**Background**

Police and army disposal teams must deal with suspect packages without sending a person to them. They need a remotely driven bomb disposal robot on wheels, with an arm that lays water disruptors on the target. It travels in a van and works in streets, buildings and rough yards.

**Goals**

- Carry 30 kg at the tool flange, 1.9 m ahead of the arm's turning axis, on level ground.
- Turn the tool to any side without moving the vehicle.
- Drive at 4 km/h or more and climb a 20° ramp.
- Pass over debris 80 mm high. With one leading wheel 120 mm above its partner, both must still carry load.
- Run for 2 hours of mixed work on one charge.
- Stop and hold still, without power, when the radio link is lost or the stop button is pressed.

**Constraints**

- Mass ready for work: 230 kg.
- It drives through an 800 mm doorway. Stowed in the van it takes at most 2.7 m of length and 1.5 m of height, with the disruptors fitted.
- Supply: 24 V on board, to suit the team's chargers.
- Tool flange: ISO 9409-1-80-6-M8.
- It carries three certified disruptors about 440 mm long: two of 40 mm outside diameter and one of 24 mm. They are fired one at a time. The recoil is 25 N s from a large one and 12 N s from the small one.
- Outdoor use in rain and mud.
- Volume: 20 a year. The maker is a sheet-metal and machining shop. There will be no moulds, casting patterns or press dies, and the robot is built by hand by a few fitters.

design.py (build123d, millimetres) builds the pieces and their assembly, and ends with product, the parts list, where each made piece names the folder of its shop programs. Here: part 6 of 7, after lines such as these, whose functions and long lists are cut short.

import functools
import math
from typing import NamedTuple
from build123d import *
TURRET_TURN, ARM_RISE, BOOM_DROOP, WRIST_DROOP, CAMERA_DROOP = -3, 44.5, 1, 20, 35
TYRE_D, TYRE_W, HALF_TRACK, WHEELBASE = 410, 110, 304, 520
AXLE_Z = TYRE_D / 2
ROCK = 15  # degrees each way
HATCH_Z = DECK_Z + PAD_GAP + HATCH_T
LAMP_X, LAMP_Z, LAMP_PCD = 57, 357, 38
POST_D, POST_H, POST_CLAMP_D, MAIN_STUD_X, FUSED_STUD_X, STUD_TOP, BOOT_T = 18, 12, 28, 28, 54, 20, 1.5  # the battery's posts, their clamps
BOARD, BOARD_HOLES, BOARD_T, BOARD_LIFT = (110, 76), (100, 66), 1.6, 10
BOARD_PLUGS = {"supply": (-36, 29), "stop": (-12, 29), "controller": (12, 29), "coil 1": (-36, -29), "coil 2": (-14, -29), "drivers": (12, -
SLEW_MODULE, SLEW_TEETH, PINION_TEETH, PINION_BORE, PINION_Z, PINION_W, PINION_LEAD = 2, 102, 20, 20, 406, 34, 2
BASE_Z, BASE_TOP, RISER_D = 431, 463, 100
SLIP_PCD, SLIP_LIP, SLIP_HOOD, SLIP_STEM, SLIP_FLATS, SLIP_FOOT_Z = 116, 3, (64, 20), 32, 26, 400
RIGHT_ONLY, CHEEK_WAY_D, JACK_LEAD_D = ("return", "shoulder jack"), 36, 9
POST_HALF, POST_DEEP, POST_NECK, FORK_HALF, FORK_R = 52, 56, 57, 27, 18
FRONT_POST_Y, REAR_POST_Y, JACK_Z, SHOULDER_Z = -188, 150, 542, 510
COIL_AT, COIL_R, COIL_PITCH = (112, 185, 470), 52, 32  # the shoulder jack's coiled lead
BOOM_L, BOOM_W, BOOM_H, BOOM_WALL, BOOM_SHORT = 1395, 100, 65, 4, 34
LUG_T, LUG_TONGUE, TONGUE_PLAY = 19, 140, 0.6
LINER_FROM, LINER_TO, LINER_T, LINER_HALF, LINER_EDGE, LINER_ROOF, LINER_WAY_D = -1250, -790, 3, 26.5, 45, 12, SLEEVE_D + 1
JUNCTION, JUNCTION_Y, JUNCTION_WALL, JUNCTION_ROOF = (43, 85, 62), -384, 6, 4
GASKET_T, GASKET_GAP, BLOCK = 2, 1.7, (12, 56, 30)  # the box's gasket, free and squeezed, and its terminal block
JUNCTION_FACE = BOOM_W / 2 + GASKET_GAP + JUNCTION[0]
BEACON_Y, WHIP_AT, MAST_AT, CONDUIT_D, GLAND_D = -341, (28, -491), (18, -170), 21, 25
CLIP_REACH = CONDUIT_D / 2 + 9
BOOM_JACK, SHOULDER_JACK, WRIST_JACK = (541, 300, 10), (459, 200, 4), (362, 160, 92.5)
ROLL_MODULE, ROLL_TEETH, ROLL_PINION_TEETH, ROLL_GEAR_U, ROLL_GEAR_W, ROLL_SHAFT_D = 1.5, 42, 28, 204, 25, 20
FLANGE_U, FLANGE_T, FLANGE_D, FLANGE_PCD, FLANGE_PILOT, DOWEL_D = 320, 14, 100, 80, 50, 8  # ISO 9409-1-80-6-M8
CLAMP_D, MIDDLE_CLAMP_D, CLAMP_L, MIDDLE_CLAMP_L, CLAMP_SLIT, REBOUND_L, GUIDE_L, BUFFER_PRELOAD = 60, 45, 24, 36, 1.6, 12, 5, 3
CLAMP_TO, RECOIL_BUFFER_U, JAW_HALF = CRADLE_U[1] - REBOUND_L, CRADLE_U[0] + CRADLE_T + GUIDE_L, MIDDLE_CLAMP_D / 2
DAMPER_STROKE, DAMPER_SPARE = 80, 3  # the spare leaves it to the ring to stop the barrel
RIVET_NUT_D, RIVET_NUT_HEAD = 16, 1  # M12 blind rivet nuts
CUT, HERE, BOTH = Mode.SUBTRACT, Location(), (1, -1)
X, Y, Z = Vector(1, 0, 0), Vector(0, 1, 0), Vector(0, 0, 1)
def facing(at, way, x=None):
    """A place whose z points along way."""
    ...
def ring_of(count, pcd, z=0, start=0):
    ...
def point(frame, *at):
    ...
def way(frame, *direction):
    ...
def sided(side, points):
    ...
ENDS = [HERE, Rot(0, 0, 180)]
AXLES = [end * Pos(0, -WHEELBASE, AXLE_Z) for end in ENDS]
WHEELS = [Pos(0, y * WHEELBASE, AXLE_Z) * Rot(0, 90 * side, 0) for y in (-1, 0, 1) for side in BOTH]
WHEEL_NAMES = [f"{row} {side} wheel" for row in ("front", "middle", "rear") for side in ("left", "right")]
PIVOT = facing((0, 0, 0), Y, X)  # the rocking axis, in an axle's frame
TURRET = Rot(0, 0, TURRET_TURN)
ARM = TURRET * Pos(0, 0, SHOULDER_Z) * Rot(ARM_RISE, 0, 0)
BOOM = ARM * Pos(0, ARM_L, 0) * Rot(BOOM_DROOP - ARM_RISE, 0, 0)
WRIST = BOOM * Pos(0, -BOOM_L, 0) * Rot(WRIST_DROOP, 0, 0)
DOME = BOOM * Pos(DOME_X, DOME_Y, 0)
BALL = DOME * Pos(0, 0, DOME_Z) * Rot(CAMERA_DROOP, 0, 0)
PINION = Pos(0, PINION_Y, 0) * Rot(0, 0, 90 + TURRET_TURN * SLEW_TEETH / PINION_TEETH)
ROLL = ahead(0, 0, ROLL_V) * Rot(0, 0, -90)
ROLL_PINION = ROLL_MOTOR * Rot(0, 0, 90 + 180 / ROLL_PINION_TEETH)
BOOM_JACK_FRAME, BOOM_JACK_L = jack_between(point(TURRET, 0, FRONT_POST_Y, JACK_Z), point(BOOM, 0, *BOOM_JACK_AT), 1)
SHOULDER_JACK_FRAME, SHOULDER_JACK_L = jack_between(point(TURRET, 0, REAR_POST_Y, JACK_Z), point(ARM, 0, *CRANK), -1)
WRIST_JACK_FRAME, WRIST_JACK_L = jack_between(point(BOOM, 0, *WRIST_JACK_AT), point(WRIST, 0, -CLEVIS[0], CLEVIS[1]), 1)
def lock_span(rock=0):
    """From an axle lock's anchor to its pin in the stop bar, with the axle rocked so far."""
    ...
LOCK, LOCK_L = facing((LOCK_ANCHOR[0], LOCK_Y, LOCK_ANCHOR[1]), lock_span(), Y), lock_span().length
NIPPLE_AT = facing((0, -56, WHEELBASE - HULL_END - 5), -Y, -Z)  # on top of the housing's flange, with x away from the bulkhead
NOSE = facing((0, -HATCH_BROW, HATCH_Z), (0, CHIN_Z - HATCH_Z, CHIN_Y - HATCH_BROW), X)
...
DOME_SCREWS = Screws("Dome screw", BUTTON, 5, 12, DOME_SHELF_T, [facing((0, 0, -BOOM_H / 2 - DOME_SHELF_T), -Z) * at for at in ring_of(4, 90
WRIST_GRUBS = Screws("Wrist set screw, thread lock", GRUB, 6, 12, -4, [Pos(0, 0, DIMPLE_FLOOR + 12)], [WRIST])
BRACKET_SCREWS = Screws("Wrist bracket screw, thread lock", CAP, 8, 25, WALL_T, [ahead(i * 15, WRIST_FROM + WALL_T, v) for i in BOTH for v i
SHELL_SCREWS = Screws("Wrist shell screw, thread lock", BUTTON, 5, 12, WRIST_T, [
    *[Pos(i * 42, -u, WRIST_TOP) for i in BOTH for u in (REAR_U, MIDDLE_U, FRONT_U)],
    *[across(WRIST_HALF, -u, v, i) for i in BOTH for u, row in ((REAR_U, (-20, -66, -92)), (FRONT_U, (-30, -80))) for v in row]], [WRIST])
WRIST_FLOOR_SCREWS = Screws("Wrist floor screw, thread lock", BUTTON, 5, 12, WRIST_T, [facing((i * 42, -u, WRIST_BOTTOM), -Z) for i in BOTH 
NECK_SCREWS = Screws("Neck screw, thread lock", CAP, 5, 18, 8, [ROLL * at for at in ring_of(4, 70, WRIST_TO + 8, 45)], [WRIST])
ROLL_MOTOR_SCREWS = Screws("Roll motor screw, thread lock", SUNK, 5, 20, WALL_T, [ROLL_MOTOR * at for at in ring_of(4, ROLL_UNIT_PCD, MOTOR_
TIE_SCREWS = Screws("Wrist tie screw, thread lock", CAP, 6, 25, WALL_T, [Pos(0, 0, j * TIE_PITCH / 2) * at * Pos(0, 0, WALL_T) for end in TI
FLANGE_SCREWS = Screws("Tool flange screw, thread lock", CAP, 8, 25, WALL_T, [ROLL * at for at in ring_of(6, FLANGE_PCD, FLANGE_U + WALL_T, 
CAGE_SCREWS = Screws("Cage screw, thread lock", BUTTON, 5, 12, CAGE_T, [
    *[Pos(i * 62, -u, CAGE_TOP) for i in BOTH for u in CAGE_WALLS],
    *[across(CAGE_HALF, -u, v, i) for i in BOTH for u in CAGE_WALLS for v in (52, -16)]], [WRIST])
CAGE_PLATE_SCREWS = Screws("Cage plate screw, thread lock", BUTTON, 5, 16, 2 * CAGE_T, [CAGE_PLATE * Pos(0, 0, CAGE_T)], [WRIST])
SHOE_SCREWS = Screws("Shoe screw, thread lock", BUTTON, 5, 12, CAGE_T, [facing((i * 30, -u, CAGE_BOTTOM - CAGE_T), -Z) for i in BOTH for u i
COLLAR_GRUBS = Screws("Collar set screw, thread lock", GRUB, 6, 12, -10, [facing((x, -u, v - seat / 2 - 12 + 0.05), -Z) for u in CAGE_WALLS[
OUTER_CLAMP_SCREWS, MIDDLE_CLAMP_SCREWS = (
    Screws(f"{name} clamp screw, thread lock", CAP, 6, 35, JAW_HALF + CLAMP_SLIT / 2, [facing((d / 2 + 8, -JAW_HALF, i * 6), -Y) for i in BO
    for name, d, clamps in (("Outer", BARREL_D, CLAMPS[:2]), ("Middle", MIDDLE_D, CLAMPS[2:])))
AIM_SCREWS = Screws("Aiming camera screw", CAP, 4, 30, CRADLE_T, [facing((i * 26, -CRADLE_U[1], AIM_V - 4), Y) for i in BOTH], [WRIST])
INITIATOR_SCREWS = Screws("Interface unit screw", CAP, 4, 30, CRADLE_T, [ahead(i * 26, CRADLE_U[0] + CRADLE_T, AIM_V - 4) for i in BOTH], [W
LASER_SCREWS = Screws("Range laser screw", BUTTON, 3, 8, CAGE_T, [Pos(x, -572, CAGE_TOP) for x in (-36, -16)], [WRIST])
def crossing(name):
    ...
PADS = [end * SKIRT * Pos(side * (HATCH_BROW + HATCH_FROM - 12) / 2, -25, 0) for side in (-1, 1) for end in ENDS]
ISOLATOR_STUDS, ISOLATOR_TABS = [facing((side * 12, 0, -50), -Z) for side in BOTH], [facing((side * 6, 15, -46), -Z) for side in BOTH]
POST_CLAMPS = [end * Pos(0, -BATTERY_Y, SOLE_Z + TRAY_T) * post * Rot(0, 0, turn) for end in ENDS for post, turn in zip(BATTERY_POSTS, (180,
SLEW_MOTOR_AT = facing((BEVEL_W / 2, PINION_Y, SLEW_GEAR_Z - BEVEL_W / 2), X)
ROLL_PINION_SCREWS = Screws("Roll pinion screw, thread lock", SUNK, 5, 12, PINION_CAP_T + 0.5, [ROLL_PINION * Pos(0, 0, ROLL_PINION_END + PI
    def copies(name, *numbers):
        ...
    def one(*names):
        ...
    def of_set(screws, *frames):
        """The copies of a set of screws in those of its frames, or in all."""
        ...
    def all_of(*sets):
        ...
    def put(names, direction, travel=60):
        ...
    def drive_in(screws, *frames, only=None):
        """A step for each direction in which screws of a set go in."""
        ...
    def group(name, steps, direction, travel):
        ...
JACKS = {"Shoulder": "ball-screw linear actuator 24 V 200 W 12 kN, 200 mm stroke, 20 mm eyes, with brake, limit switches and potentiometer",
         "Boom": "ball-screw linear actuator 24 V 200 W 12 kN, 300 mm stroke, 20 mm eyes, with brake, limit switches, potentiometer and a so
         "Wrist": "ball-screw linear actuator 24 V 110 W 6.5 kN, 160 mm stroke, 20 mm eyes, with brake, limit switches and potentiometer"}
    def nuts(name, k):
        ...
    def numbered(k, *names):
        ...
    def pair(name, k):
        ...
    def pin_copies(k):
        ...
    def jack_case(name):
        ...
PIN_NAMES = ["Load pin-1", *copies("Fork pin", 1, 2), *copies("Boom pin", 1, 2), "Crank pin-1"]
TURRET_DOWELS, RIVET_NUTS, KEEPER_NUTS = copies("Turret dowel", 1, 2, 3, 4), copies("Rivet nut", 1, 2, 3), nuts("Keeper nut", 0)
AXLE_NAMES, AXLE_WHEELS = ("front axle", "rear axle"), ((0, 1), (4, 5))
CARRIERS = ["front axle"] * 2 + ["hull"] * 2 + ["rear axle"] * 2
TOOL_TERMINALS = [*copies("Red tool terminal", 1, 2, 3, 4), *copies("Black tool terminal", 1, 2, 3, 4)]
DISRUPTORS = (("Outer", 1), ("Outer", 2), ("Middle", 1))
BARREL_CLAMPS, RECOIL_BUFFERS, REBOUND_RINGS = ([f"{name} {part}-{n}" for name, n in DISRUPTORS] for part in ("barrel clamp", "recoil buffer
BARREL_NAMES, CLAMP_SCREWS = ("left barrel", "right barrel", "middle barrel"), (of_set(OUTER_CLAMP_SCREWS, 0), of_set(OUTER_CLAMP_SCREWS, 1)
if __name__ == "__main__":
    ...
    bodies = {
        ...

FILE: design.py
        "wrist": [*one("Wrist bracket", "Wrist pin", "Wrist rear wall", "Wrist motor wall", "Wrist front wall", "Wrist shell", "Wrist floor", "Neck", "Roll seal", "Roll gearbox", "Roll motor", "Roll brake", "Roll encoder", "Wrist grommet"), "Conduit gland-3",
                  *pair("Roll bearing outer", 0), *pair("Wrist tie", 0), *nuts("Wrist dowel", 0), *pair("Shim", 1), *pin_copies(2), *all_of(TIE_SCREWS, WRIST_GRUBS, BRACKET_SCREWS, SHELL_SCREWS, WRIST_FLOOR_SCREWS, NECK_SCREWS, ROLL_MOTOR_SCREWS)],
        "roll pinion": [*one("Roll pinion", "Roll gear output", "Roll pinion key"), "Pinion cap-2", *of_set(ROLL_PINION_SCREWS)],
        "tool head": [*one("Tool spindle", "Roll spacer", "Spindle spacer", "Roll key", "Roll gear", "Roll lock nut, thread lock", "Flange dowel", "Cage back", "Cage", "Cage shoe", "Aiming camera", "Aiming camera face",
                           "Interface unit", "Range laser", "Tool grommet", "Shoe grommet"), *(copy for name in ("Roll bearing inner", "Collar", "Rear collar") for copy in pair(name, 0)),
                      *one("Cradle", "Rear cradle", "Middle collar", "Middle rear collar", "Cage plate"), *copies("Recoil damper", 1, 2, 3), *RECOIL_BUFFERS, *REBOUND_RINGS,
                      *TOOL_TERMINALS, *all_of(FLANGE_SCREWS, CAGE_SCREWS, CAGE_PLATE_SCREWS, SHOE_SCREWS, COLLAR_GRUBS, AIM_SCREWS, INITIATOR_SCREWS, LASER_SCREWS)],
        **{body: [f"{name} barrel-{n}", f"{name} barrel cap-{n}", BARREL_CLAMPS[k], *CLAMP_SCREWS[k], *numbered(k, "Recoil damper rod")] for k, (body, (name, n)) in enumerate(zip(BARREL_NAMES, DISRUPTORS))},
        **{f"{name.lower()} jack case": [*jack_case(name), f"Eye bush-{2 * k + 1}"] for k, name in enumerate(JACKS)},
        **{f"{name.lower()} jack rod": [f"{name} jack rod-1", f"Eye bush-{2 * k + 2}"] for k, name in enumerate(JACKS)},
        **{f"{name} lock cylinder": numbered(k, "Axle lock cylinder") for k, name in enumerate(AXLE_NAMES)},
        **{f"{name} lock rod": numbered(k, "Axle lock rod", "Clevis bolt, thread lock") for k, name in enumerate(AXLE_NAMES)},
        "camera yoke": ["Dome yoke-1"],
        "camera ball": one("Dome ball", "Dome window"),
    }

    joins = [
        *(["Hull floor-1", copy, "weld"] for name in ("Hull side", "Bulkhead", "Cross frame") for copy in pair(name, 0)),
        *([side, frame, "weld"] for side in pair("Hull side", 0) for name in ("Cross frame", "Bulkhead") for frame in pair(name, 0)),
        *([*numbered(k, "Hull knee", name), "weld"] for k in (0, 1) for name in ("Bulkhead", "Hull side", "Cross frame")),
        *([f"{a}-{n}", f"{b}-{n + shift}", "weld"] for n in (1, 2) for a, b, shift in (("Hull side", "Deck rail", 0), ("Hull side", "Drive ring", 2), ("Cross frame", "Shelf ledge", 0), ("Axle shell", "Axle back", 0))),
        *([f"{name}-{k + 1}", f"Drive ring-{n + 1}", "weld"] for name in ("Axle shell", "Axle back") for k in (0, 1) for n in AXLE_WHEELS[k]),
        ["Front hatch-1", "Hood-1", "weld"], ["Hood-1", "Lamp plate-1", "weld"], ["Hood-1", "Lamp plate-2", "weld"], ["Rear hatch-1", "Tail box-1", "weld"], ["Tail box-1", "Tail lid-1", "weld"],
        *(["Deck-1", copy, "glue"] for copy in [*pair("Hatch gasket", 0), *copies("Hatch pad", 1, 2, 3, 4)]),
        *([*numbered(k, "Battery pad", "Battery strap"), "glue"] for k in (0, 1)),
        *([copy, f"Axle shell-{k + 1}", "press"] for k in (0, 1) for name in ("Cover nut", "Tow bracket nut") for copy in nuts(name, k)),
        *([copy, f"Pivot housing-{k + 1}", "press"] for k in (0, 1) for copy in pair("Trunnion bush", k)),
        *([copy, seat, "press"] for k in range(6) for name, seat in (("Wheel bearing outer", f"Drive housing-{k + 1}"), ("Wheel bearing inner", f"Hub shaft-{k + 1}")) for copy in pair(name, k)),
        *([*numbered(k, "Shaft seal", "Drive housing"), "press"] for k in range(6)),
        *([f"Arm bush-{n + 1}", seat, "press"] for n, seat in enumerate([*pair("Turret cheek", 0), *copies("Boom lug", 1, 2, 4, 3)])),
        *([copy, seat, "press"] for name, seat in (("Roll bearing outer", "Neck-1"), ("Roll bearing inner", "Tool spindle-1")) for copy in pair(name, 0)),
        ["Flange dowel-1", "Tool spindle-1", "press"], *([copy, "Turret base-1", "press"] for copy in TURRET_DOWELS),
        *([copy, seat, "press"] for copy, seat in zip(nuts("Deck dowel", 0), ["Slewing ring outer-1"] * 2 + ["Turret gearbox-1"] * 2)),
        *([copy, seat, "press"] for copy, seat in zip(nuts("Wrist dowel", 0), pair("Wrist tie", 0) * 2)), *([copy, "Deck-1", "press"] for copy in nuts("Hatch pin", 0)),
        *([copy, f"{name} jack {part}-1", "press"] for k, name in enumerate(JACKS) for copy, part in zip(pair("Eye bush", k), ("case", "rod"))),
        ["Left cheek grommet-1", "Turret cheek-1", "press"], ["Right cheek grommet-1", "Turret cheek-2", "press"],
        ["Roll seal-1", "Neck-1", "press"], *([copy, f"Boom lug-{k + 1}", "press"] for k in range(4) for copy in pair("Boom lug dowel", k)),
        *([copy, f"Arm bar-{k + 1}", "press"] for k in (0, 1) for copy in pair("Elbow plate dowel", k)),
        *([*numbered(k, *glued), "glue"] for k in (0, 1) for glued in (("Chin rest", "Bulkhead"), ("Deck seal", "Hull side"))),
        *([*one(f"{side} cover seal", f"{side} turret cover"), "glue"] for side in ("Left", "Right")),
        *([copy, f"Hull side-{n}", "glue"] for copy, n in zip(nuts("Edge seal", 0), (1, 2, 2, 1))), ["Cage plate-1", "Cage-1", "glue"],
        # Epoxy on the masked edges of the bars closes the lower arm's torsion box: 14 kN on 12 x 555 mm is 2.1 MPa at the turret's peak torque
        *([cover, bar, "glue"] for cover in pair("Arm cover", 0) for bar in pair("Arm bar", 0)), ["Boom liner-1", "Boom tube-1", "glue"],
        *([clamp, f"{name} barrel-{n}", "clamp"] for clamp, (name, n) in zip(BARREL_CLAMPS, DISRUPTORS)), ["Battery post fuse-1", "Battery-2", "clamp"],
        *([f"Post clamp-{k + 1}", f"Battery-{k // 2 + 1}", "clamp"] for k in range(3)),
        *([copy, f"Trunnion-{k + 1}", "press"] for k in (0, 1) for copy in [*nuts("Stop bar dowel", k), *pair("Trunnion dowel", k)]),
        *([copy, f"Hull side-{n}", "press"] for copy, n in zip(KEEPER_NUTS, (1, 2, 2, 1))),
        *([copy, "Boom tube-1", "crimp"] for copy in RIVET_NUTS),  # each is upset behind the wall by a setting tool
    ]

    # ------------------------------------------------------------ axes and drives

    def hinge(name, on, moves, frame, axis, span=None, **more):
        return {"name": name, "type": "hinge", "on": on, "moves": moves, "at": frame.position, "axis": way(frame, *axis), **({"range": span} if span else {}), **more}

    def drive(joint, by, rated, peak, speed, brake=True):
        return {"joint": joint, "by": by, "rated": rated, "peak": peak, "speed": speed, "brake": brake}

    SIDEWARD = way(TURRET, *X)
    # Each jack: what carries its foot, what it moves, its frame and length, its travel, and its force in newtons
    LINKAGES = {"Shoulder": ("turret", "lower arm", SHOULDER_JACK_FRAME, SHOULDER_JACK_L, SHOULDER_JACK, 12000),
                "Boom": ("turret", "boom", BOOM_JACK_FRAME, BOOM_JACK_L, BOOM_JACK, 12000),
                "Wrist": ("boom", "wrist", WRIST_JACK_FRAME, WRIST_JACK_L, WRIST_JACK, 6500)}
    # The elbow's limit switch cuts both large jacks at 121 degrees, where the boom's jack is still 94 mm off the elbow and its rod 5 mm clear in the slot.
    # Within that range the jacks bear up to about 6, 9 and 5 kN with 30 kg at the flange.
    # Both axle locks are shut without power and whenever the arm is out of its travel pose, so the robot works on all of its 608 x 1040 mm base.
    # On the move only the leading axle is freed, and the other holds the hull upright when the middle wheels hang.
    # The controller weighs the load by the pin in the boom jack's foot and, with the joint encoders and its tilt sensor, keeps the centre of mass within 245 mm sideways and 450 mm lengthwise.
    # On the level that is 30 kg at the full 2.14 m within 33 degrees of ahead or astern; abeam it is 30 kg at 1.15 m, 10 kg at 1.6 m, or the tool head alone at 2.1 m.
    # With the arm out it creeps at 0.2 m/s: a dead stop lifts the centre of mass by 2 mm, of the 5 mm that would tip it.
    joints = [
        # Uneven ground rocks an axle while its lock is open
        *(hinge(f"{name} rock", "hull", name, AXLES[k], Y, [-ROCK, ROCK], holds_by=numbered(k, "Axle lock cylinder", "Axle lock rod")) for k, name in enumerate(AXLE_NAMES)),
        *(hinge(name, carrier, name, Pos(point(frame, 0, 0, HALF_TRACK)), X) for name, carrier, frame in zip(WHEEL_NAMES, CARRIERS, WHEELS)),
        hinge("turret", "hull", "turret", Pos(0, 0, BASE_Z), Z, [-220 - TURRET_TURN, 220 - TURRET_TURN]),
        hinge("turret pinion", "hull", "turret pinion", PINION * Pos(0, 0, PINION_Z), Z),
        hinge("shoulder", "turret", "lower arm", ARM, X, [-2.5, 81]),
        # The boom's jack stands on the turret, so the elbow's ends move with the shoulder: 25 to 90 at a shoulder of 35, 50 to 120 at 81; those at 0 are given
        hinge("elbow", "lower arm", "boom", BOOM, -X, [-1, 62]),
        hinge("wrist pitch", "boom", "wrist", WRIST, -X, [-64, 59]),
        hinge("tool roll", "wrist", "tool head", WRIST * ROLL * Pos(0, 0, FLANGE_U), Z, [-180, 180]),
        hinge("roll pinion", "wrist", "roll pinion", WRIST * ROLL_PINION * Pos(0, 0, ROLL_GEAR_U), Z),
        hinge("camera pan", "boom", "camera yoke", DOME, Z, [-180, 180]),
        hinge("camera tilt", "camera yoke", "camera ball", BALL, -X, [-10, 110]),
    ]
    loops, stops = [], [{"joint": f"{name} rock", "at": side * ROCK, "between": [f"Stop bar-{k + 1}", f"Buffer-{2 * k + 1 + (side < 0)}"]} for k, name in enumerate(AXLE_NAMES) for side in BOTH]
    drives = [
        *(drive(name, numbered(k, "Wheel gearbox", "Wheel gear output"), 40, 110, 375) for k, name in enumerate(WHEEL_NAMES)),
        drive("turret", one("Turret gearbox", "Turret gear output"), 250, 400, 15),
        drive("tool roll", one("Roll gearbox", "Roll gear output"), 40, 70, 48),
        drive("camera pan", one("Dome base", "Dome yoke"), 0.8, 1, 60, False),
        drive("camera tilt", one("Dome yoke", "Dome ball"), 0.5, 1, 60, False),
    ]
    for k, name in enumerate(AXLE_NAMES):
        lock, frame, ends = f"{name} lock", AXLES[k] * LOCK, [lock_span(side * ROCK).length - LOCK_L for side in BOTH]
        joints += [hinge(f"{lock} swing", "hull", f"{lock} cylinder", frame, X),
                   {"name": lock, "type": "slide", "on": f"{lock} cylinder", "moves": f"{lock} rod", "at": frame.position, "axis": way(frame, *Z), "range": ends,
                    "holds_by": numbered(k, "Axle lock cylinder", "Axle lock rod")}]
        loops.append({"between": [f"{lock} rod", name], "at": point(frame, 0, 0, LOCK_L), "axis": Y})
        stops += [{"joint": lock, "at": end, "between": [f"Stop bar-{k + 1}", buffer]} for end, buffer in zip(ends, pair("Buffer", k))]
    for name, (foot, head, frame, length, (_, stroke, inward), newtons) in LINKAGES.items():
        jack, ends = f"{name.lower()} jack", [-inward, stroke - inward]
        joints += [hinge(f"{jack} swing", foot, f"{jack} case", frame, X),
                   {"name": jack, "type": "slide", "on": f"{jack} case", "moves": f"{jack} rod", "at": frame.position, "axis": way(frame, *Z), "range": ends}]
        loops.append({"between": [f"{jack} rod", head], "at": point(frame, 0, 0, length), "axis": SIDEWARD})
        # Limit switches inside the jack stop it just before these ends
        stops += [{"joint": jack, "at": end, "between": one(f"{name} jack rod", f"{name} jack {'case' if name == 'Wrist' and end < 0 else 'tube'}")} for end in ends]
        drives.append(drive(jack, one(f"{name} jack tube", f"{name} jack rod"), newtons, 1.25 * newtons, 12.5))  # the driver limits the current
    springs = []
    for k, (name, (x, v), length) in enumerate(zip(BARREL_NAMES, BARRELS, CLAMP_LENGTHS)):
        recoil, travel = f"{name} recoil", DAMPER_STROKE - DAMPER_SPARE + CLAMP_L - length
        seat, clamp = (point(WRIST, x, -u, v) for u in (RECOIL_BUFFER_U, CLAMP_TO - length))
        joints.append({"name": recoil, "type": "slide", "on": "tool head", "moves": name, "at": clamp, "axis": way(WRIST, *Y), "range": [0, travel]})
        stops += [{"joint": recoil, "at": 0, "between": [BARREL_CLAMPS[k], REBOUND_RINGS[k]]}, {"joint": recoil, "at": travel, "between": numbered(k, "Recoil damper rod", "Recoil damper")}]
        springs.append({"copy": RECOIL_BUFFERS[k], "from": ["tool head", seat], "to": [name, clamp]})
    couples = [{"follows": "turret pinion", "drive": "turret", "ratio": SLEW_TEETH / PINION_TEETH, "between": one("Turret pinion", "Slewing ring inner")},
               {"follows": "roll pinion", "drive": "tool roll", "ratio": -ROLL_TEETH / ROLL_PINION_TEETH, "between": one("Roll pinion", "Roll gear")}]

    # ------------------------------------------------------------ order of assembly

    def end_way(k, *direction):
        return way(ENDS[k], *direction)

    def build_drive(k):
        out, key = way(WHEELS[k], *Z), way(WHEELS[k], *X)
        bearing = lambda n: [f"Wheel bearing outer-{2 * k + n}", f"Wheel bearing inner-{2 * k + n}"]
        return [*group(f"{WHEEL_NAMES[k]} drive", [
            put(numbered(k, "Drive housing"), out), put(bearing(2), -out, 110), put(numbered(k, "Bearing spacer", "Inner spacer"), -out, 90), put(bearing(1), -out, 70), put(numbered(k, "Shaft seal"), out, 12),
            put(numbered(k, "Hub shaft"), out, 115), put(numbered(k, "Hub circlip"), -out, 50), put(numbered(k, "Hub key"), key, 12),
            {"put": numbered(k, "Drive key"), "path": [key * 8, -out * 45]},
            put(numbered(k, "Wheel gearbox", "Wheel gear output", "Wheel motor", "Wheel brake", "Wheel encoder"), -out, 50), *drive_in(GEARBOX_SCREWS, k)], out, 170), *drive_in(DRUM_SCREWS, k)]

    def build_wheel(k):
        out = way(WHEELS[k], *Z)
        return [put(numbered(k, "Wheel hub"), out, 32), put(numbered(k, "Hub cap"), out, 10), *drive_in(CAP_SCREWS, k), *drive_in(SHAFT_SCREWS, k),
                put(numbered(k, "Rim", "Tyre", "Tyre valve"), out, 90), *drive_in(WHEEL_BOLTS, k)]

    def build_axle(k):
        out, (a, b) = end_way(k, *-Y), AXLE_WHEELS[k]
        return [
            *group(f"{AXLE_NAMES[k]} pivot", [put(numbered(k, "Pivot housing"), out), put(f"Trunnion bush-{2 * k + 1}", out, 25), put(f"Trunnion bush-{2 * k + 2}", -out, 25),
                                              put(numbered(k, "Grease nipple"), way(AXLES[k] * PIVOT * NIPPLE_AT, *Z), 10)], out, 40), *drive_in(PIVOT_SCREWS, k), put(numbered(k, "Pivot seal"), out, 10),
            put(numbered(k, "Lock boss"), -out, 16), put(numbered(k, "Anchor washer"), out, 10), *drive_in(ANCHOR_BOLTS, k),
            *group(AXLE_NAMES[k], [put(numbered(k, "Axle shell"), Z), {"put": nuts("Tow bracket nut", k), "path": [-Z * 5, -out * 90]}, put(nuts("Cover nut", k), -out, 110),
                                   put(numbered(k, "Axle back"), -out), put(f"Drive ring-{a + 1}", X), put(f"Drive ring-{b + 1}", -X),
                                   put(numbered(k, "Trunnion"), -out), *drive_in(TRUNNION_SCREWS, k), put(pair("Trunnion dowel", k), out, 24), put(nuts("Stop bar dowel", k), -out, 14)], out, 80),
            {"put": numbered(k, "Stop bar"), "path": [-out * 100, Z * 220]}, *drive_in(STOP_SCREWS, k),
            {**put(numbered(k, "Axle lock cylinder", "Axle lock rod"), -out, 24), "turn": {"at": (AXLES[k] * LOCK).position, "axis": -out, "angle": 15}},
            put([f"Pin cap-{len(PIN_PLACES) + k + 1}", *numbered(k, "Clevis bolt, thread lock")], -out, 42), *drive_in(ANCHOR_CAP_SCREWS, k), *build_drive(a), *build_drive(b),
            *group(f"{AXLE_NAMES[k]} cover", [put(numbered(k, "Axle cover"), out), put(numbered(k, "Cover register"), -out), *drive_in(REGISTER_SCREWS, k)], out, 20), *drive_in(COVER_SCREWS, k),
            put(numbered(k, "Skid plate"), way(AXLES[k] * SKID, *Z), 10), *drive_in(SKID_SCREWS, k), put(numbered(k, "Tow bracket"), Z), *drive_in(TOW_SCREWS, k)]

    def build_camera(k, name, *more):
        out = way(CAMERAS[k], *Z)
        return {"group": name, "steps": [put(numbered(k, "Camera block"), out), put(numbered(k, "Drive camera"), out, 80), put(numbered(k, "Camera O-ring"), out, 10),
                                         put(numbered(k, "Camera face"), out, 10), *drive_in(FACE_SCREWS, k), *drive_in(CAMERA_GRUBS, k), *more]}

    def latches(k):
        """Each latch is hooked over its keeper, drawn up and screwed to the hatch."""
        return [*({"put": [f"Latch-{2 * k + n + 1}"], "path": [way(ENDS[k] * latch_place(side), KEEPER_REACH - LATCH_REACH, 0, 0), way(KEEPERS[2 * k + n], 0, 0, 30)]} for n, side in enumerate(BOTH)),
                *drive_in(LATCH_SCREWS, k)]

    def hatch_on(k, name):
        return [{"put": [f"@{name}"], "path": [[0, 0, 5], end_way(k, 0, -56, 0), [0, 0, 150]]}, *drive_in(HATCH_SCREWS, k),
                *(put(f"Latch keeper-{n + 1}", way(KEEPERS[n], *Z), 14) for n in (2 * k, 2 * k + 1)), *latches(k)]

    def pin_in(k):
        return [put(PIN_NAMES[k], SIDEWARD, JACK_PINS[k][2] + 2), put(f"Pin cap-{k + 1}", -SIDEWARD, 6),
                *(drive_in(PIN_KEEPERS, list(KEPT_PINS).index(k)) if k in KEPT_PINS else []), *drive_in(PIN_SCREWS, k)]

    def jack_in(name, direction, travel):
        return group(f"{name.lower()} jack", [put([*jack_case(name), f"{name} jack rod-1"], Z), put(pair("Eye bush", list(JACKS).index(name)), SIDEWARD, 30)], direction, travel)

    def sensor(k):
        return [*numbered(k, "Joint encoder", "Joint encoder hub"), f"{('Shoulder', 'Elbow')[k]} encoder tether-1"] if k < 2 else one("Elbow limit switch", "Elbow limit cam", "Elbow limit tether")

    def lug_in(n, bush, bush_from, end):
        return group(f"boom lug {n}", [put(f"Boom lug-{n}", Z), put(f"Arm bush-{bush}", SIDEWARD * bush_from, 20)], way(BOOM, 0, end, 0), LUG_TONGUE)

    def sealed(side):
        """The sealant cures in the cover against a waxed dummy of the cheek."""
        return [put(f"{side} turret cover-1", Z), {"put": one(f"{side} cover seal"), "in_place": "poured"}]

    def clips_on(*numbers):
        return [*(put(f"Conduit clip-{k + 1}", way(CLIPS[k], *Z), 10) for k in numbers), *drive_in(CLIP_SCREWS, *numbers)]

    UP_NOSE, ARM_UP, BOOM_UP, WRIST_UP, AHEAD = way(NOSE, *Z), way(ARM, *Z), way(BOOM, *Z), way(WRIST, *Z), way(WRIST, *-Y)
    KEY_SIDE, CHEEKS = way(WRIST * ROLL, *X), [(1, SIDEWARD, "Conduit gland-4", "Left cheek grommet-1"), (2, -SIDEWARD, "Cable gland-1", "Right cheek grommet-1")]
    order = [
        {"put": ["Hull floor-1"]}, put([*pair("Bulkhead", 0), *pair("Cross frame", 0)], Z),
        *(put(f"{name}-{k + 1 + shift}", end_way(k, *side)) for k in (0, 1) for name, shift, side in (("Hull side", 0, X), ("Deck rail", 0, X), ("Drive ring", 2, X), ("Shelf ledge", 0, Y))),
        put(pair("Hull knee", 0), Z, 180), *(put(copy, -way(at, *Z), 10) for copy, at in zip(KEEPER_NUTS, KEEPERS)),
        put(copies("Buffer", 1, 2, 3, 4), Z), *drive_in(BUFFER_SCREWS), *build_axle(0), *build_axle(1), *build_drive(2), *build_drive(3),
        put(pair("Battery tray", 0), Z, 300), put(pair("Battery", 0), Z, 300), put(pair("Battery pad", 0), Z, 100), put(pair("Battery strap", 0), Z, 300), *drive_in(STRAP_SCREWS),
        put(one("Battery post fuse", "Plus post cover"), Z, 20), *(put(numbered(k, "Post clamp", "Post cover"), Z, 20) for k in range(3)), put(pair("Chin rest", 0), Z, 20), put(nuts("Edge seal", 0), Z, 20),
        put("Hatch connector-1", -Y, 20), put("Arm fuse-1", Y, 20), *drive_in(FRAME_SCREWS),
        *group("electrics", [put("Shelf-1", Z), put([*pair("Wheel motor driver", 0), *pair("Contactor", 0), *one("Main controller", "Converter", "Main fuse", "Fuse block"), *copies("Board standoff", 1, 2, 3, 4)], Z),
                             *drive_in(UNIT_SCREWS), put("Supervisor board-1", Z), *drive_in(BOARD_SCREWS)], Z, 150), *drive_in(SHELF_SCREWS), put(pair("Deck seal", 0), Z, 20),
        *group("deck", [
            put("Deck-1", Z), put(nuts("Hatch pin", 0), Z, 10), put(pair("Hatch gasket", 0), Z, 10), put(copies("Hatch spacer", 1, 2, 3, 4), Z, 10), *(put(f"Hatch pad-{k + 1}", way(at, *Z), 10) for k, at in enumerate(PADS)),
            *group("turret", [put("Turret base-1", Z), put(TURRET_DOWELS, Z, 14), put([*pair("Jack post", 0), *pair("Box rail", 0)], Z), *drive_in(POST_SCREWS), *drive_in(RAIL_SCREWS),
                              put(one("Slip ring case", "Slip ring stem"), Z, 70), *drive_in(SLIP_SCREWS),
                              *(step for n, side, gland, grommet in CHEEKS
                                for step in group(f"cheek {n}", [put(f"Turret cheek-{n}", Z), put([f"Arm bush-{n}", gland], -side, 20), put(grommet, SIDEWARD, 20)], Z, 20)), *drive_in(CHEEK_SCREWS),
                              *group("slewing ring", [put(one("Slewing ring outer", "Slewing ring inner"), -Z), put(pair("Deck dowel", 0), -Z, 14)], -Z, 60), *drive_in(SLEW_INNER_SCREWS)], Z, 30), *drive_in(SLEW_OUTER_SCREWS),
            *group("turret drive", [put(one("Turret gearbox", "Turret gear output", "Turret motor", "Turret brake", "Turret encoder"), Z), put("Pinion key-1", way(PINION, *X), 10),
                                    put("Turret pinion-1", Z, 40), put("Pinion cap-1", Z, 10), put(pair("Deck dowel", 1), Z, 14), *drive_in(PINION_SCREWS)], -Z, 50), *drive_in(SLEW_MOTOR_SCREWS)], Z, 120), *drive_in(DECK_SCREWS),
        build_camera(0, "nose camera"),
        {"group": "front hatch", "steps": [
            put("Front hatch-1", Z),
            *group("hood", [put("Hood-1", Z), put(pair("Lamp plate", 0), -Y, 40)], UP_NOSE, 20),
            # Once the hood is welded and coated, the lamps go in through the camera's opening
            *({"put": [copy], "path": [Y * 6, X * (-side * LAMP_X), -Y * 70]} for copy, side in zip(pair("Lamp", 0), BOTH)), *drive_in(LAMP_SCREWS), *drive_in(CHIN_SCREWS),
            put("@nose camera", -Y, 110), *drive_in(HOOD_SCREWS), put(one("Terminal plate", "Socket plate"), UP_NOSE, 10), *drive_in(PANEL_SCREWS), put(pair("Capped socket", 0), UP_NOSE, 18), put(pair("Socket nut", 0), -UP_NOSE, 12),
            put(["Terminal strip-1", *pair("Red terminal", 0), *pair("Black terminal", 0)], UP_NOSE, 10), *drive_in(TERMINAL_SCREWS), put("Lamp driver-1", -Z, 20), *drive_in(DIMMER_SCREWS)]},
        *hatch_on(0, "front hatch"),
        {"group": "rear hatch", "steps": [put("Rear hatch-1", Z), put("Tail box-1", Y, 30), put("Tail lid-1", Z, 10), {"put": ["Isolator switch-1"], "path": [-Y * 50, -Z * 150]}, put("Switch nut-2", Y, 34),
                                          put(["Stop button-1", *pair("Capped socket", 1)], Y, 50), {"put": ["Switch nut-1", *pair("Socket nut", 1)], "path": [-Y * 42, -Z * 150]}]},
        *hatch_on(1, "rear hatch"), *drive_in(BLANKING_SCREWS),
        *group("lower arm", [
            put("Arm bar-1", Z), put(copies("Arm spacer", 1, 2, 3), -SIDEWARD, 20), put("Arm bar-2", -SIDEWARD, 20), *drive_in(SPACER_SCREWS), put("Arm cover-1", ARM_UP, 10), put("Arm cover-2", -ARM_UP, 10),
            *drive_in(ARM_COVER_SCREWS), put("Left elbow plate-1", SIDEWARD, 10), put("Right elbow plate-1", -SIDEWARD, 10),
            put(pair("Elbow plate dowel", 0), SIDEWARD, 24), put(pair("Elbow plate dowel", 1), -SIDEWARD, 24), *drive_in(PLATE_SCREWS), *clips_on(0, 1)], Z, 200),
        put(pair("Shoulder spacer", 0), Z, 180), put("Shoulder pin-1", SIDEWARD, 250), *drive_in(SHOULDER_GRUBS), put(sensor(0), SIDEWARD, 25), *drive_in(CHEEK_ENCODER_SCREWS), *drive_in(ENCODER_GRUBS, 0),
        put("Video radio unit-1", SIDEWARD), put("Arm motor driver-1", -SIDEWARD), *drive_in(TURRET_UNIT_SCREWS),
        build_camera(1, "turret camera", put("Camera cover-1", SIDEWARD, 10), *drive_in(SIDE_COVER_SCREWS)),
        *group("left cover", [*sealed("Left"), put(["@turret camera"], Z, 10), put("Turret grommet-1", Z, 8), *drive_in(MOUNT_SCREWS)], SIDEWARD, 90),
        *group("right cover", [*sealed("Right"), put(one("Tool key switch", "Tool fuse"), way(TURRET, *Y), 30), put(pair("Turret panel nut", 0), way(TURRET, *-Y), 30)], -SIDEWARD, 90),
        *drive_in(BOX_SIDE_SCREWS), *drive_in(BOX_FRONT_SCREWS), *drive_in(BOX_TOP_SCREWS),
        *jack_in("Shoulder", way(TURRET, *Y), 150), *pin_in(1), put(pair("Crank spacer", 0), -ARM_UP), *pin_in(5), *jack_in("Boom", Z, 80), *pin_in(0),
        *group("boom", [
            put("Boom tube-1", Z), {"put": ["Boom liner-1"], "path": [BOOM_UP * 5, way(BOOM, 0, -BOOM_L - LINER_TO, 0)]}, *drive_in(LINER_SCREWS),
            put(RIVET_NUTS, BOOM_UP, 20), *lug_in(1, 3, 1, 1), *lug_in(2, 4, -1, 1), *lug_in(3, 6, 1, -1), *lug_in(4, 5, -1, -1),
            *(put(pair("Boom lug dowel", k), way(BOOM * lug, *X), 24) for k, lug in enumerate(LUGS)), *drive_in(LUG_SCREWS),
            # Now both pairs of bushes are reamed in line; only then do the elbow's sensors slide in between the lugs, to be screwed from outside
            *(put(sensor(k), way(BOOM, *Y), 70) for k in (1, 2)), *drive_in(ENCODER_SCREWS),
            put(copies("Boom sleeve", 1, 3), SIDEWARD, 45), put(copies("Boom sleeve", 2, 4), -SIDEWARD, 45),
            put(one("Junction grommet", "Junction gasket"), SIDEWARD, 10),
            *group("junction box", [put("Junction box-1", Z), put("Terminal block-1", -SIDEWARD, 45), *drive_in(BLOCK_SCREWS),
                                    *(put(copy, way(BOOM * at, *Z), 12) for copy, at in zip([*pair("Conduit gland", 0), *one("Aerial plug", "Tool plug")], JUNCTION_PORTS))], SIDEWARD, 20),
            *drive_in(JUNCTION_SCREWS), *clips_on(2, 3), put("Boom grommet-1", -SIDEWARD, 10), put(one("Beacon base", "Beacon lens"), BOOM_UP, 20), put(one("Whip antenna", "Video antenna"), BOOM_UP, 20),
            put("Camera shelf-1", -BOOM_UP, 10), *drive_in(DOME_SHELF_SCREWS), put(one("Dome base", "Dome yoke", "Dome ball", "Dome window"), BOOM_UP, 20), *drive_in(DOME_SCREWS)], Z, 100),
        put(pair("Elbow spacer", 0), Z), put(pair("Shim", 0), Z), put("Elbow pin-1", SIDEWARD, 165), put("Elbow cap-1", -SIDEWARD, 6), *drive_in(ELBOW_SCREWS), *drive_in(ELBOW_GRUBS), *drive_in(ENCODER_GRUBS, 1, 2), *pin_in(3),
        *jack_in("Wrist", -BOOM_UP, 80), *pin_in(4),
        *group("wrist", [
            put("Wrist front wall-1", Z),
            *group("left tie", [put("Wrist tie-1", Z), put("Wrist dowel-1", -AHEAD, 14), put("Wrist dowel-3", AHEAD, 14)], -AHEAD, 14),
            *group("right tie", [put("Wrist tie-2", Z), put("Wrist dowel-2", -AHEAD, 14), put("Wrist dowel-4", AHEAD, 14)], -AHEAD, 14), *drive_in(TIE_SCREWS, only=range(4, 8)),
            put("Neck-1", AHEAD, 45), *drive_in(NECK_SCREWS), put(one("Roll bearing outer", "Roll bearing inner"), -AHEAD, 50), put("Spindle spacer-1", AHEAD),
            put(["Roll bearing outer-2", "Roll bearing inner-2"], AHEAD, 28), put("Roll seal-1", AHEAD, 12), put("Tool spindle-1", AHEAD, 115), put("Roll spacer-1", -AHEAD, 50), put("Roll key-1", KEY_SIDE, 8),
            put("Roll gear-1", -AHEAD, 50), put("Roll lock nut, thread lock-1", -AHEAD, 20), put("Flange dowel-1", AHEAD, 14),
            *group("roll drive", [put("Wrist motor wall-1", Z), put(one("Roll gearbox", "Roll gear output", "Roll motor", "Roll brake", "Roll encoder"), -AHEAD), *drive_in(ROLL_MOTOR_SCREWS),
                                  put("Roll pinion key-1", way(WRIST * ROLL_PINION, *X), 8), put("Roll pinion-1", AHEAD, 34), put("Pinion cap-2", AHEAD, 8), *drive_in(ROLL_PINION_SCREWS)], -AHEAD, 70),
            *drive_in(TIE_SCREWS, only=range(4)),
            put("Wrist floor-1", -WRIST_UP, 20),
            *group("wrist hinge", [put("Wrist bracket-1", Z), put("Wrist rear wall-1", AHEAD, 20), *drive_in(BRACKET_SCREWS), put("Conduit gland-3", -AHEAD, 12)], -AHEAD, 30),
            *drive_in(WRIST_FLOOR_SCREWS), put("Wrist shell-1", WRIST_UP, 150), *drive_in(SHELL_SCREWS), put("Wrist grommet-1", SIDEWARD, 10)], AHEAD, 70),
        put(pair("Shim", 1), BOOM_UP), put("Wrist pin-1", SIDEWARD, 105), *drive_in(WRIST_GRUBS), *pin_in(2),
        put("Cage back-1", AHEAD, 16), put("Tool grommet-1", AHEAD, 16), *drive_in(FLANGE_SCREWS),
        *group("cage", [
            put("Cage-1", Z), put("Cage plate-1", WRIST_UP, 10), put("Range laser-1", -WRIST_UP, 20), *drive_in(LASER_SCREWS),
            *group("rear cradle", [put("Rear cradle-1", Z), put(["Interface unit-1", *TOOL_TERMINALS], -AHEAD, 20), *drive_in(INITIATOR_SCREWS), put([*pair("Rear collar", 0), "Middle rear collar-1"], AHEAD, 25),
                                   *drive_in(COLLAR_GRUBS, only=(0, 1, 2))], -WRIST_UP, 100),
            *group("front cradle", [put("Cradle-1", Z), put([*pair("Collar", 0), "Middle collar-1"], AHEAD, 25), *drive_in(COLLAR_GRUBS, only=(3, 4, 5)),
                                    put(one("Aiming camera", "Aiming camera face"), WRIST_UP, 40), *drive_in(AIM_SCREWS)], AHEAD, 30),
            *drive_in(CAGE_SCREWS, only=(1, 2, 4, 5, 8, 9, 10, 11, 14, 15, 16, 17)), *(put(parts, -WRIST_UP, 90) for parts in (REBOUND_RINGS, BARREL_CLAMPS, RECOIL_BUFFERS)),
            *(put([f"{name} barrel-{n}", f"{name} barrel cap-{n}"], AHEAD, 360) for name, n in DISRUPTORS),
            *(put(numbered(k, "Recoil damper", "Recoil damper rod"), -AHEAD, 180) for k in range(3)), *drive_in(OUTER_CLAMP_SCREWS), *drive_in(MIDDLE_CLAMP_SCREWS), put("Cage shoe-1", -WRIST_UP, 20), *drive_in(SHOE_SCREWS),
            put("Shoe grommet-1", -WRIST_UP, 10)], AHEAD, 40),
        *drive_in(CAGE_SCREWS, only=(0, 3, 6, 7, 12, 13)), *drive_in(CAGE_PLATE_SCREWS),
        *(step for k in range(6) for step in build_wheel(k)),
    ]

    # ------------------------------------------------------------ wiring

    def lead(d, finish, *route):
        """A cable along straight runs with round corners. A (body, frame) pair names where the points after it lie."""
        corners, body, frame = [], "hull", HERE
        for item in route:
            if isinstance(item, tuple) and isinstance(item[0], str):
                body, frame = item
            else:
                corners.append((body, point(frame, *item)))
        runs = [b - a for (_, a), (_, b) in zip(corners, corners[1:])]
        wanted = [0, *(5 * d * math.tan(math.radians(a.get_angle(b) / 2)) for a, b in zip(runs, runs[1:])), 0]
        room = [min(1, run.length / (a + b + 1e-9)) for run, a, b in zip(runs, wanted, wanted[1:])]
        through = [[*corners[0], runs[0].normalized()]]
        for k, (body, at) in enumerate(corners[1:], 1):
            setback = wanted[k] * min(room[k - 1:k + 1])
            for run, side in zip(runs[k - 1:k + 1], (-1, 1)):
                if ((station := at + run.normalized() * (side * setback)) - through[-1][1]).length > 2:
                    through.append([body, station, run.normalized()])
        return {"d": d, "finish": finish, "through": through}

    def over(d, finish, start, z, *rest):
        """A cable in the hull that rises from one terminal, crosses at height z by way of some (x, y), and comes down on another."""
        *via, end = rest
        return lead(d, finish, start, *((x, y, z) for x, y, *_ in (start, *via, end)), end)

    def mouths(at, places):
        return [(at * place).position for place in places]

    def mouth_of(at, depth, reach):
        """Two points on the axis of a fitting: one at its end, and one further out."""
        return point(at, 0, 0, depth), point(at, 0, 0, depth + reach)

    def axle_lead(side, end, *to_driver):
        carrier = (AXLE_NAMES[end > 0], HERE)
        return lead(9, SHEATH, carrier, (16 * side, (WHEELBASE - 22) * end, AXLE_Z), (5 * side, (WHEELBASE - 60) * end, AXLE_Z), ("hull", HERE), (5 * side, 346 * end, AXLE_Z), *to_driver)

    def to_nose(d, z, y, turn_x, *rest):
        """From the hatch's connector, in a bight across the battery that is long enough to lift the hatch off and unplug it."""
        x, face, _ = point(CONNECTOR_AT, 0, 0, CONNECTOR_H)
        return lead(d, SHEATH, (x, face, z), (x, y, z), (turn_x, y, z), (turn_x, y - 36, z), *rest)

    def through_cheeks(name, *xs):
        """Points on the line of a lead's holes in the cheeks' grommets."""
        _, y, z = (CHEEK_GROMMET * crossing(name)).position
        return [(x, y, z) for x in xs]

    def up(at, z):
        return at.X, at.Y, z

    SHEATH, RED = "black rubber", "#c0281e plastic"
    LEFT, RIGHT = (mouths(at, sockets(WHEEL_DRIVER, 7))[::side] for at, side in zip(WHEEL_DRIVERS, BOTH))
    BRAIN, TWELVE = mouths(COMPUTER_AT, sockets(COMPUTER, 5)), mouths(CONVERTER_AT, sockets(CONVERTER, 5))
    FIRST, SECOND, FUSED = *(mouths(at, studs(CONTACTOR)) for at in CONTACTORS), mouths(FUSE_AT, studs(FUSE))
    SMALL_FUSES, ISOLATOR = mouths(FUSE_BLOCK_AT, sockets(FUSE_BLOCK, 4)), mouths(TAIL_FITTINGS[1], ISOLATOR_STUDS)
    RADIO, AMPLIFIER = (sorted(mouths(at, sockets(TURRET_UNIT, count, False)), key=lambda v: v.Y) for at, count in zip(TURRET_UNITS, (RADIO_SOCKETS, DRIVER_SOCKETS)))

    MINUS, FRONT_LINK, REAR_LINK, PLUS = (point(at, MAIN_STUD_X, 0, POST_H) for at in POST_CLAMPS)
    WATCH = {name: point(BOARD_AT, *at, BOARD_T) for name, at in BOARD_PLUGS.items()}
    IN_TURRET, ON_ARM, IN_BOOM, IN_WRIST, IN_TOOL = ("turret", TURRET), ("lower arm", ARM), ("boom", BOOM), ("wrist", WRIST), ("tool head", WRIST)
    LEFT_GLAND, RIGHT_GLAND, REAR_PORT, FRONT_PORT, WRIST_PORT = (point(at, 0, 0, -6) for at in (*TURRET_GLANDS, *JUNCTION_PORTS[:2], WRIST_GLAND))
    ARM_CLIPS, BOOM_CLIPS = ([point(frame.inverse() * at, CLIP_REACH, 0, CONDUIT_D / 2 + 2) for at in clips] for frame, clips in ((ARM, CLIPS[:2]), (BOOM, CLIPS[2:])))
    ARM_FUSED, SECOND_POLE, POST_FUSE = mouths(ARM_FUSE_AT, studs(ARM_FUSE)), mouths(TAIL_FITTINGS[1], ISOLATOR_TABS), point(POST_CLAMPS[3], FUSED_STUD_X, 0, STUD_TOP)
    STEM = mouths(HERE, ring_of(3, 15, SLIP_FOOT_Z, 30))
    HOOD = [mouth_of(Rot(0, 0, turn) * facing((0, SLIP_HOOD[0] / 2, BASE_TOP + 11), Y), 0, 24) for turn in (25, 10, -20)]
    KEY_IN, KEY_OUT, TOOL_FUSE_IN, TOOL_FUSE_OUT = (mouth_of(at * Pos(side * 4, 0, 0), -24, -12) for at in ARMING for side in BOTH)
    STUD_FOOT = BOOM_H / 2 + RIVET_NUT_HEAD - 16
    COIL = [point(Pos(COIL_AT) * Rot(0, 0, -150 - 45 * k), COIL_R, 0, k * COIL_PITCH / 8) for k in range(1, 16)]

    def to_block(y, z):
        """The last run of a lead to the terminal block in the junction box."""
        face = JUNCTION_FACE - JUNCTION_ROOF - BLOCK[0]
        return (face - 12, JUNCTION_Y + y, z), (face, JUNCTION_Y + y, z)

    # 24 V, 250 A: two 12 V batteries in series, by ring lugs on the M8 studs of covered post clamps; main fuse, isolator, then two contactors in series; 50 mm2 flexible leads, 25 mm2 to each wheel motor driver.
    #   All motors at peak draw 6 x 50 + 12 + 56 = 368 A, which the drivers allow for 10 s; the time-lag fuse bears that for over a minute.
    #   Left driver: three left wheel motors (50 A peak each) and the turret motor (12 A). Right driver: three right wheel motors and the valves of both axle locks.
    #   Each motor has one hybrid cable: power cores, brake and encoder. Those of the end wheels pass through the hollow trunnions.
    # 24 V, 60 A: from the second contactor by the arm fuse and the slip ring, on 10 mm2, to the arm motor driver in the right turret box: shoulder and boom jacks (20 A peak),
    #   wrist jack and roll motor (8 A), with their brakes, limit switches and feedback. The boom jack's cable also serves its load pin. The elbow's limit switch lies in series with the outer limit switches of both large jacks.
    # 24 V, 3 A: from that driver's supply terminals by the tool fuse and the key switch to the tool interface unit, which is dead while the key is out.
    # 24 V, 30 A: from the battery post fuse to the fuse block, so that video and control outlive the main fuse. Its 20 A way is the charging socket's.
    # 24 V, 10 A: its other way, through the isolator's second pole, to converter and supervisor board. The stop button lies in both coil circuits on that board, which also drops
    #   the contactors when the controller's link is lost: the motors lose power, brakes and axle locks close and the tool interface unit is disabled, while video stays on.
    # 12 V, 8 A: converter to main controller and lamp driver; the controller feeds the nose camera and sockets and, by the slip ring, the video radio unit, which passes 12 V and CAN
    #   on to the turret camera, the shoulder encoder and the signal trunk: elbow encoder, beacon, dome camera, aiming camera and laser. All leads of the front hatch pass its connector.
    # CAN: controller, supervisor board, both wheel motor drivers and, by the slip ring, the video radio unit, both joint encoders, the arm motor driver and the tool interface unit.
    # Aerials: each has a 50 ohm coaxial lead from its own socket on the radio, unbroken to the whip's base or to the coaxial contact of the aerial plug.
    # The conduit's 16.5 mm bore is half full: 6 mm leads to wrist jack and roll motor, which pass the junction box unbroken, a 7 mm signal trunk and three 3 mm leads (tool supply, two aerials).
    cables = [
        over(12, RED, FRONT_LINK, 380, REAR_LINK), over(12, RED, PLUS, 380, FUSED[1]),
        # The isolator's leads lie in a bight over the battery, so that the hatch can be lifted off
        lead(12, RED, FUSED[0], up(FUSED[0], 372), (132, 280, 372), (38, 280, 374), (38, 335, 384), ISOLATOR[0]),
        lead(12, RED, ISOLATOR[1], (14, 335, 384), (14, 280, 374), (-128, 280, 372), (-116, -36, 394), up(FIRST[1], 384), FIRST[1]),
        over(12, RED, FIRST[0], 380, SECOND[1]), over(9, RED, SECOND[0], 368, LEFT[6]), over(9, RED, SECOND[0], 398, RIGHT[6]),
        over(9, SHEATH, MINUS, 370, LEFT[5]), over(9, SHEATH, MINUS, 380, (70, -140), RIGHT[5]),
        over(4, RED, POST_FUSE, 368, SMALL_FUSES[3]),
        *(lead(4, RED, start, up(start, 358), (x, 160, 358), (x, 200, 358), (x - 90, 250, 358), (tab.X, 310, 362), tab - Y * 20, tab) for start, tab, x in zip(SMALL_FUSES[1::-1], SECOND_POLE, (30, 22))),
        over(3, RED, SMALL_FUSES[0], 326, (-44, 126), (-44, 20), TWELVE[4]), over(3, SHEATH, MINUS, 361, (70, -140), TWELVE[3]), over(4, SHEATH, TWELVE[0], 326, BRAIN[0]),
        lead(4, RED, SMALL_FUSES[2], up(SMALL_FUSES[2], 363), (24, 260, 363), *mouth_of(TAIL_FITTINGS[3] * Pos(3, 0, 0), -14, -40)[::-1]),
        lead(4, SHEATH, MINUS, up(MINUS, 384), (70, -150, 384), (-48, -20, 391), (-48, 120, 391), (-40, 190, 378), (23, 300, 346), *mouth_of(TAIL_FITTINGS[3] * Pos(-3, 0, 0), -14, -40)[::-1]),
        over(3, RED, SMALL_FUSES[0], 320, WATCH["supply"]), over(3, SHEATH, TWELVE[3], 322, WATCH["supply"]), over(4, SHEATH, BRAIN[1], 330, WATCH["controller"]),
        *(lead(4, SHEATH, RIGHT[3], up(RIGHT[3], z), *((x, y, z) for x, y in via), (f"{name} lock cylinder", frame * LOCK), (38, -50, 41), (38, -13, 41))
          for name, frame, z, via in zip(AXLE_NAMES, AXLES, (346, 354), (((-36, -190), (66, -343)), ((-134, 0), (-134, 230), (-74, 343))))),
        over(4, SHEATH, WATCH["drivers"], 338, RIGHT[4]), over(4, SHEATH, RIGHT[4], 343, LEFT[4]),
        *(lead(4, SHEATH, start, up(start, z), (20, -52, z), (at.position.X, -52, z), (at.position.X, -52, 305), point(at, 2 * EAR - CONTACTOR[0] / 2, 0, 26))
          for start, z, at in zip((WATCH["coil 1"], WATCH["coil 2"]), (329, 334), CONTACTORS)),
        lead(5, SHEATH, WATCH["stop"], up(WATCH["stop"], 352), (-36, 200, 356), (-26, 310, 372), point(TAIL_FITTINGS[0], 0, 0, -42)),
        lead(6, SHEATH, BRAIN[4], up(BRAIN[4], 346), (-24, 260, 346), *mouth_of(TAIL_FITTINGS[2], -14, -40)[::-1]),
        *(axle_lead(side, -1, (52 * side, -342, 352), (36 * side, -236, 352), (36 * side, -180, 352), up(driver[1], 352), driver[1]) for side, driver in zip(BOTH, (LEFT, RIGHT))),
        *(over(9, SHEATH, (19 * side, 0, AXLE_Z + 22), 356, driver[0]) for side, driver in zip(BOTH, (LEFT, RIGHT))),
        axle_lead(1, 1, (-42, 342, 360), (-52, 150, 360), (-52, 10, 364), up(LEFT[2], 364), LEFT[2]), axle_lead(-1, 1, (-62, 342, 358), up(RIGHT[2], 358), RIGHT[2]),
        over(7, SHEATH, point(SLEW_MOTOR_AT, 0, 0, 70) + Z * 27, 396, LEFT[3]),
        *(lead(d, SHEATH, start, up(start, z), (-116, -150, z), (-116, -191, z), (CONNECTOR_AT.position.X + ARM_FUSE[1] / 2, -191, z)) for d, start, z in ((4, TWELVE[2], 340), (8, BRAIN[2], 354))),
        to_nose(4, 359, -250, 110, (-20, -300, 390), (0, -290, HATCH_Z - 14), (0, -265, HATCH_Z - 14)),
        *(lead(3, SHEATH, (20 * side, -265, HATCH_Z - 14), (LAMP_X * side, -285, 385), *mouth_of(at, -22, -90)[::-1]) for side, at in zip(BOTH, LAMPS)),
        to_nose(5, 354, -256, 100, (0, -292, 366), *mouth_of(CAMERAS[0], -72, -36)[::-1]),
        *(to_nose(5, z, y, x, *mouth_of(at, -depth, -20)[::-1]) for z, y, x, at, depth in ((349, -262, 40, SOCKETS[1], 14), (344, -250, 180, TERMINALS, 0), (340, -244, 186, SOCKETS[0], 14))),
        # Tethers of the socket caps
        *(lead(3, "stainless steel", ("hull", at), (0, 0, 22), (0, -4, 34), (4, -26, 30), (-8, -34, 8), (-20, -14, 0)) for at in SOCKETS),
        # To the slip ring's stem, and on from its hood
        lead(6, RED, SECOND[0], up(SECOND[0], 362), (138, 120, 362), (138, 170, ARM_FUSED[0].Z), (138, *tuple(ARM_FUSED[0])[1:]), ARM_FUSED[0]),
        lead(6, RED, ARM_FUSED[1], (138, *tuple(ARM_FUSED[1])[1:]), (138, 160, 370), (138, 110, 374), up(STEM[0], 374), STEM[0]), over(6, SHEATH, LEFT[5], 370, STEM[2]), over(6, SHEATH, BRAIN[3], 374, STEM[1]),
        *(lead(6, finish, IN_TURRET, *start, *through_cheeks(name, -60, -113, -133), AMPLIFIER[5]) for finish, start, name in ((RED, HOOD[1], "slip ring"), (SHEATH, HOOD[0], "return"))),
        lead(6, SHEATH, IN_TURRET, *HOOD[2], *through_cheeks("slip ring", 60, 113, 133), RADIO[6]),
        *(lead(6, SHEATH, IN_TURRET, start, (-150, start.Y, 510), *through_cheeks(name, -150, 158), (158, -75, 518), LEFT_GLAND) for start, name in ((AMPLIFIER[2], "wrist jack"), (AMPLIFIER[1], "roll"))),
        lead(3, SHEATH, IN_TURRET, RADIO[5], *through_cheeks("CAN", 131, -131), AMPLIFIER[4]),
        lead(3, RED, IN_TURRET, AMPLIFIER[5], (-138, 70, 525), *TOOL_FUSE_IN[::-1]), lead(3, RED, IN_TURRET, *TOOL_FUSE_OUT, *KEY_IN[::-1]),
        lead(3, SHEATH, IN_TURRET, *KEY_OUT, *through_cheeks("tool", -135, 150), (150, -72, 514), LEFT_GLAND),
        *(lead(3, SHEATH, IN_TURRET, start, up(start, z), (140, -75, z), LEFT_GLAND) for start, z in ((RADIO[1], 524), (RADIO[2], 528))),
        lead(7, SHEATH, IN_TURRET, RADIO[0], (134, -73, 523), LEFT_GLAND), lead(3, SHEATH, IN_TURRET, RADIO[3], (122, 5, SHOULDER_Z + 24)),
        lead(5, SHEATH, IN_TURRET, point(TURRET.inverse() * CAMERAS[1], 0, 0, -72), (137, 20, 683), *(up(GROMMETS["Turret"][0].position, z) for z in (683, 528)), up(RADIO[4], 528), RADIO[4]),
        lead(9, SHEATH, IN_TURRET, AMPLIFIER[3], (-150, 40, 520), *through_cheeks("shoulder jack", -146, -70), (-20, 92, 476), (72, 92, 474), *COIL, ("shoulder jack case", SHOULDER_JACK_FRAME), (-80, -40, 70), (-39, -40, 70)),
        # The boom jack's lead crosses behind the post and rises beside the foot pin, in a bight that follows the jack's whole swing
        lead(JACK_LEAD_D, SHEATH, IN_TURRET, AMPLIFIER[0], (-134, -75, 520), RIGHT_GLAND, RIGHT_GLAND + X * 26, (-44, -75, 520), (-24, -128, 478), (64, -144, 482),
             ("boom jack case", BOOM_JACK_FRAME), (48, 30, 120), (42, 0, 276), (8, -64, 276), (8, -64, 232)),
        # The load pin's lead leaves on the pin's axis, so that it only twists as the jack swings
        lead(3, SHEATH, IN_TURRET, (FORK_HALF + PIN_FLOAT / 2 + PIN_HEAD, FRONT_POST_Y, JACK_Z), ("boom jack case", BOOM_JACK_FRAME), (46, 0, 0), (60, -40, 70), (39, -40, 70)),
        # Corrugated conduit up the lower arm, round the elbow and along the boom
        lead(CONDUIT_D, SHEATH, IN_TURRET, LEFT_GLAND, (18, -75, 520), ON_ARM, (30, 40, 62), ARM_CLIPS[0] - Y * 60, ARM_CLIPS[1] + Y * 30, (84, 588, 41), IN_BOOM, (126, 78, -60), (85, -80, 70), REAR_PORT + Y * 70, REAR_PORT),
        lead(CONDUIT_D, SHEATH, IN_BOOM, FRONT_PORT, FRONT_PORT - Y * 60, BOOM_CLIPS[0] + Y * 40, BOOM_CLIPS[0] - Y * 40, (70, -1020, -44), BOOM_CLIPS[1] + Y * 40, BOOM_CLIPS[1] - Y * 32, (81, -1334, 75),
             IN_WRIST, (59, 11, -51), WRIST_PORT + Y * 36, WRIST_PORT),
        *(lead(d, SHEATH, IN_BOOM, port + (-4, 0, z), to_block(y, 2 * z)[1]) for port, y, leads in ((REAR_PORT, 14, ((7, 4), (3, -1))), (FRONT_PORT, -14, ((6, 5), (5, -1)))) for d, z in leads),
        lead(6, SHEATH, IN_BOOM, REAR_PORT - Z * 5, (60, JUNCTION_Y + 14, -14), (60, JUNCTION_Y - 14, -14), FRONT_PORT - Z * 6),
        *(lead(d, SHEATH, IN_BOOM, REAR_PORT + Z * z, up(JUNCTION_AT.position, z), point(at, 0, 0, -6)) for at, d, z in zip(JUNCTION_PORTS[2:], (3, 6), (8, -4))),
        lead(3, SHEATH, IN_BOOM, REAR_PORT - X * 6, (66, JUNCTION_Y - 4, -5), (WHIP_AT[0], JUNCTION_Y - 4, -5), (*WHIP_AT, -5), (*WHIP_AT, STUD_FOOT)),
        *(lead(3, SHEATH, IN_BOOM, *sided(side, [(23, -25, 0), (23, -140, 0), (34, -185, 4), (34, -255, 20), (30, -320, 20)]), (side * 24, JUNCTION_Y + 5, 3 * side), *to_block(5, 3 * side)) for side in BOTH),
        lead(3, SHEATH, IN_BOOM, (0, BEACON_Y, STUD_FOOT), (0, BEACON_Y, 2), (12, JUNCTION_Y - 4, 2), *to_block(-5, 2)),
        lead(5, SHEATH, IN_BOOM, (-98.5, -411, 0), (-78, JUNCTION_Y, 0), *to_block(0, 0)),
        # Tether of the upper plug's cap
        lead(3, "stainless steel", ("boom", BOOM * JUNCTION_AT), (12, 0, 64), (28, -10, 54), (30, -24, 8), (28, -32, 40), (16, -32, JUNCTION[2] / 2)),
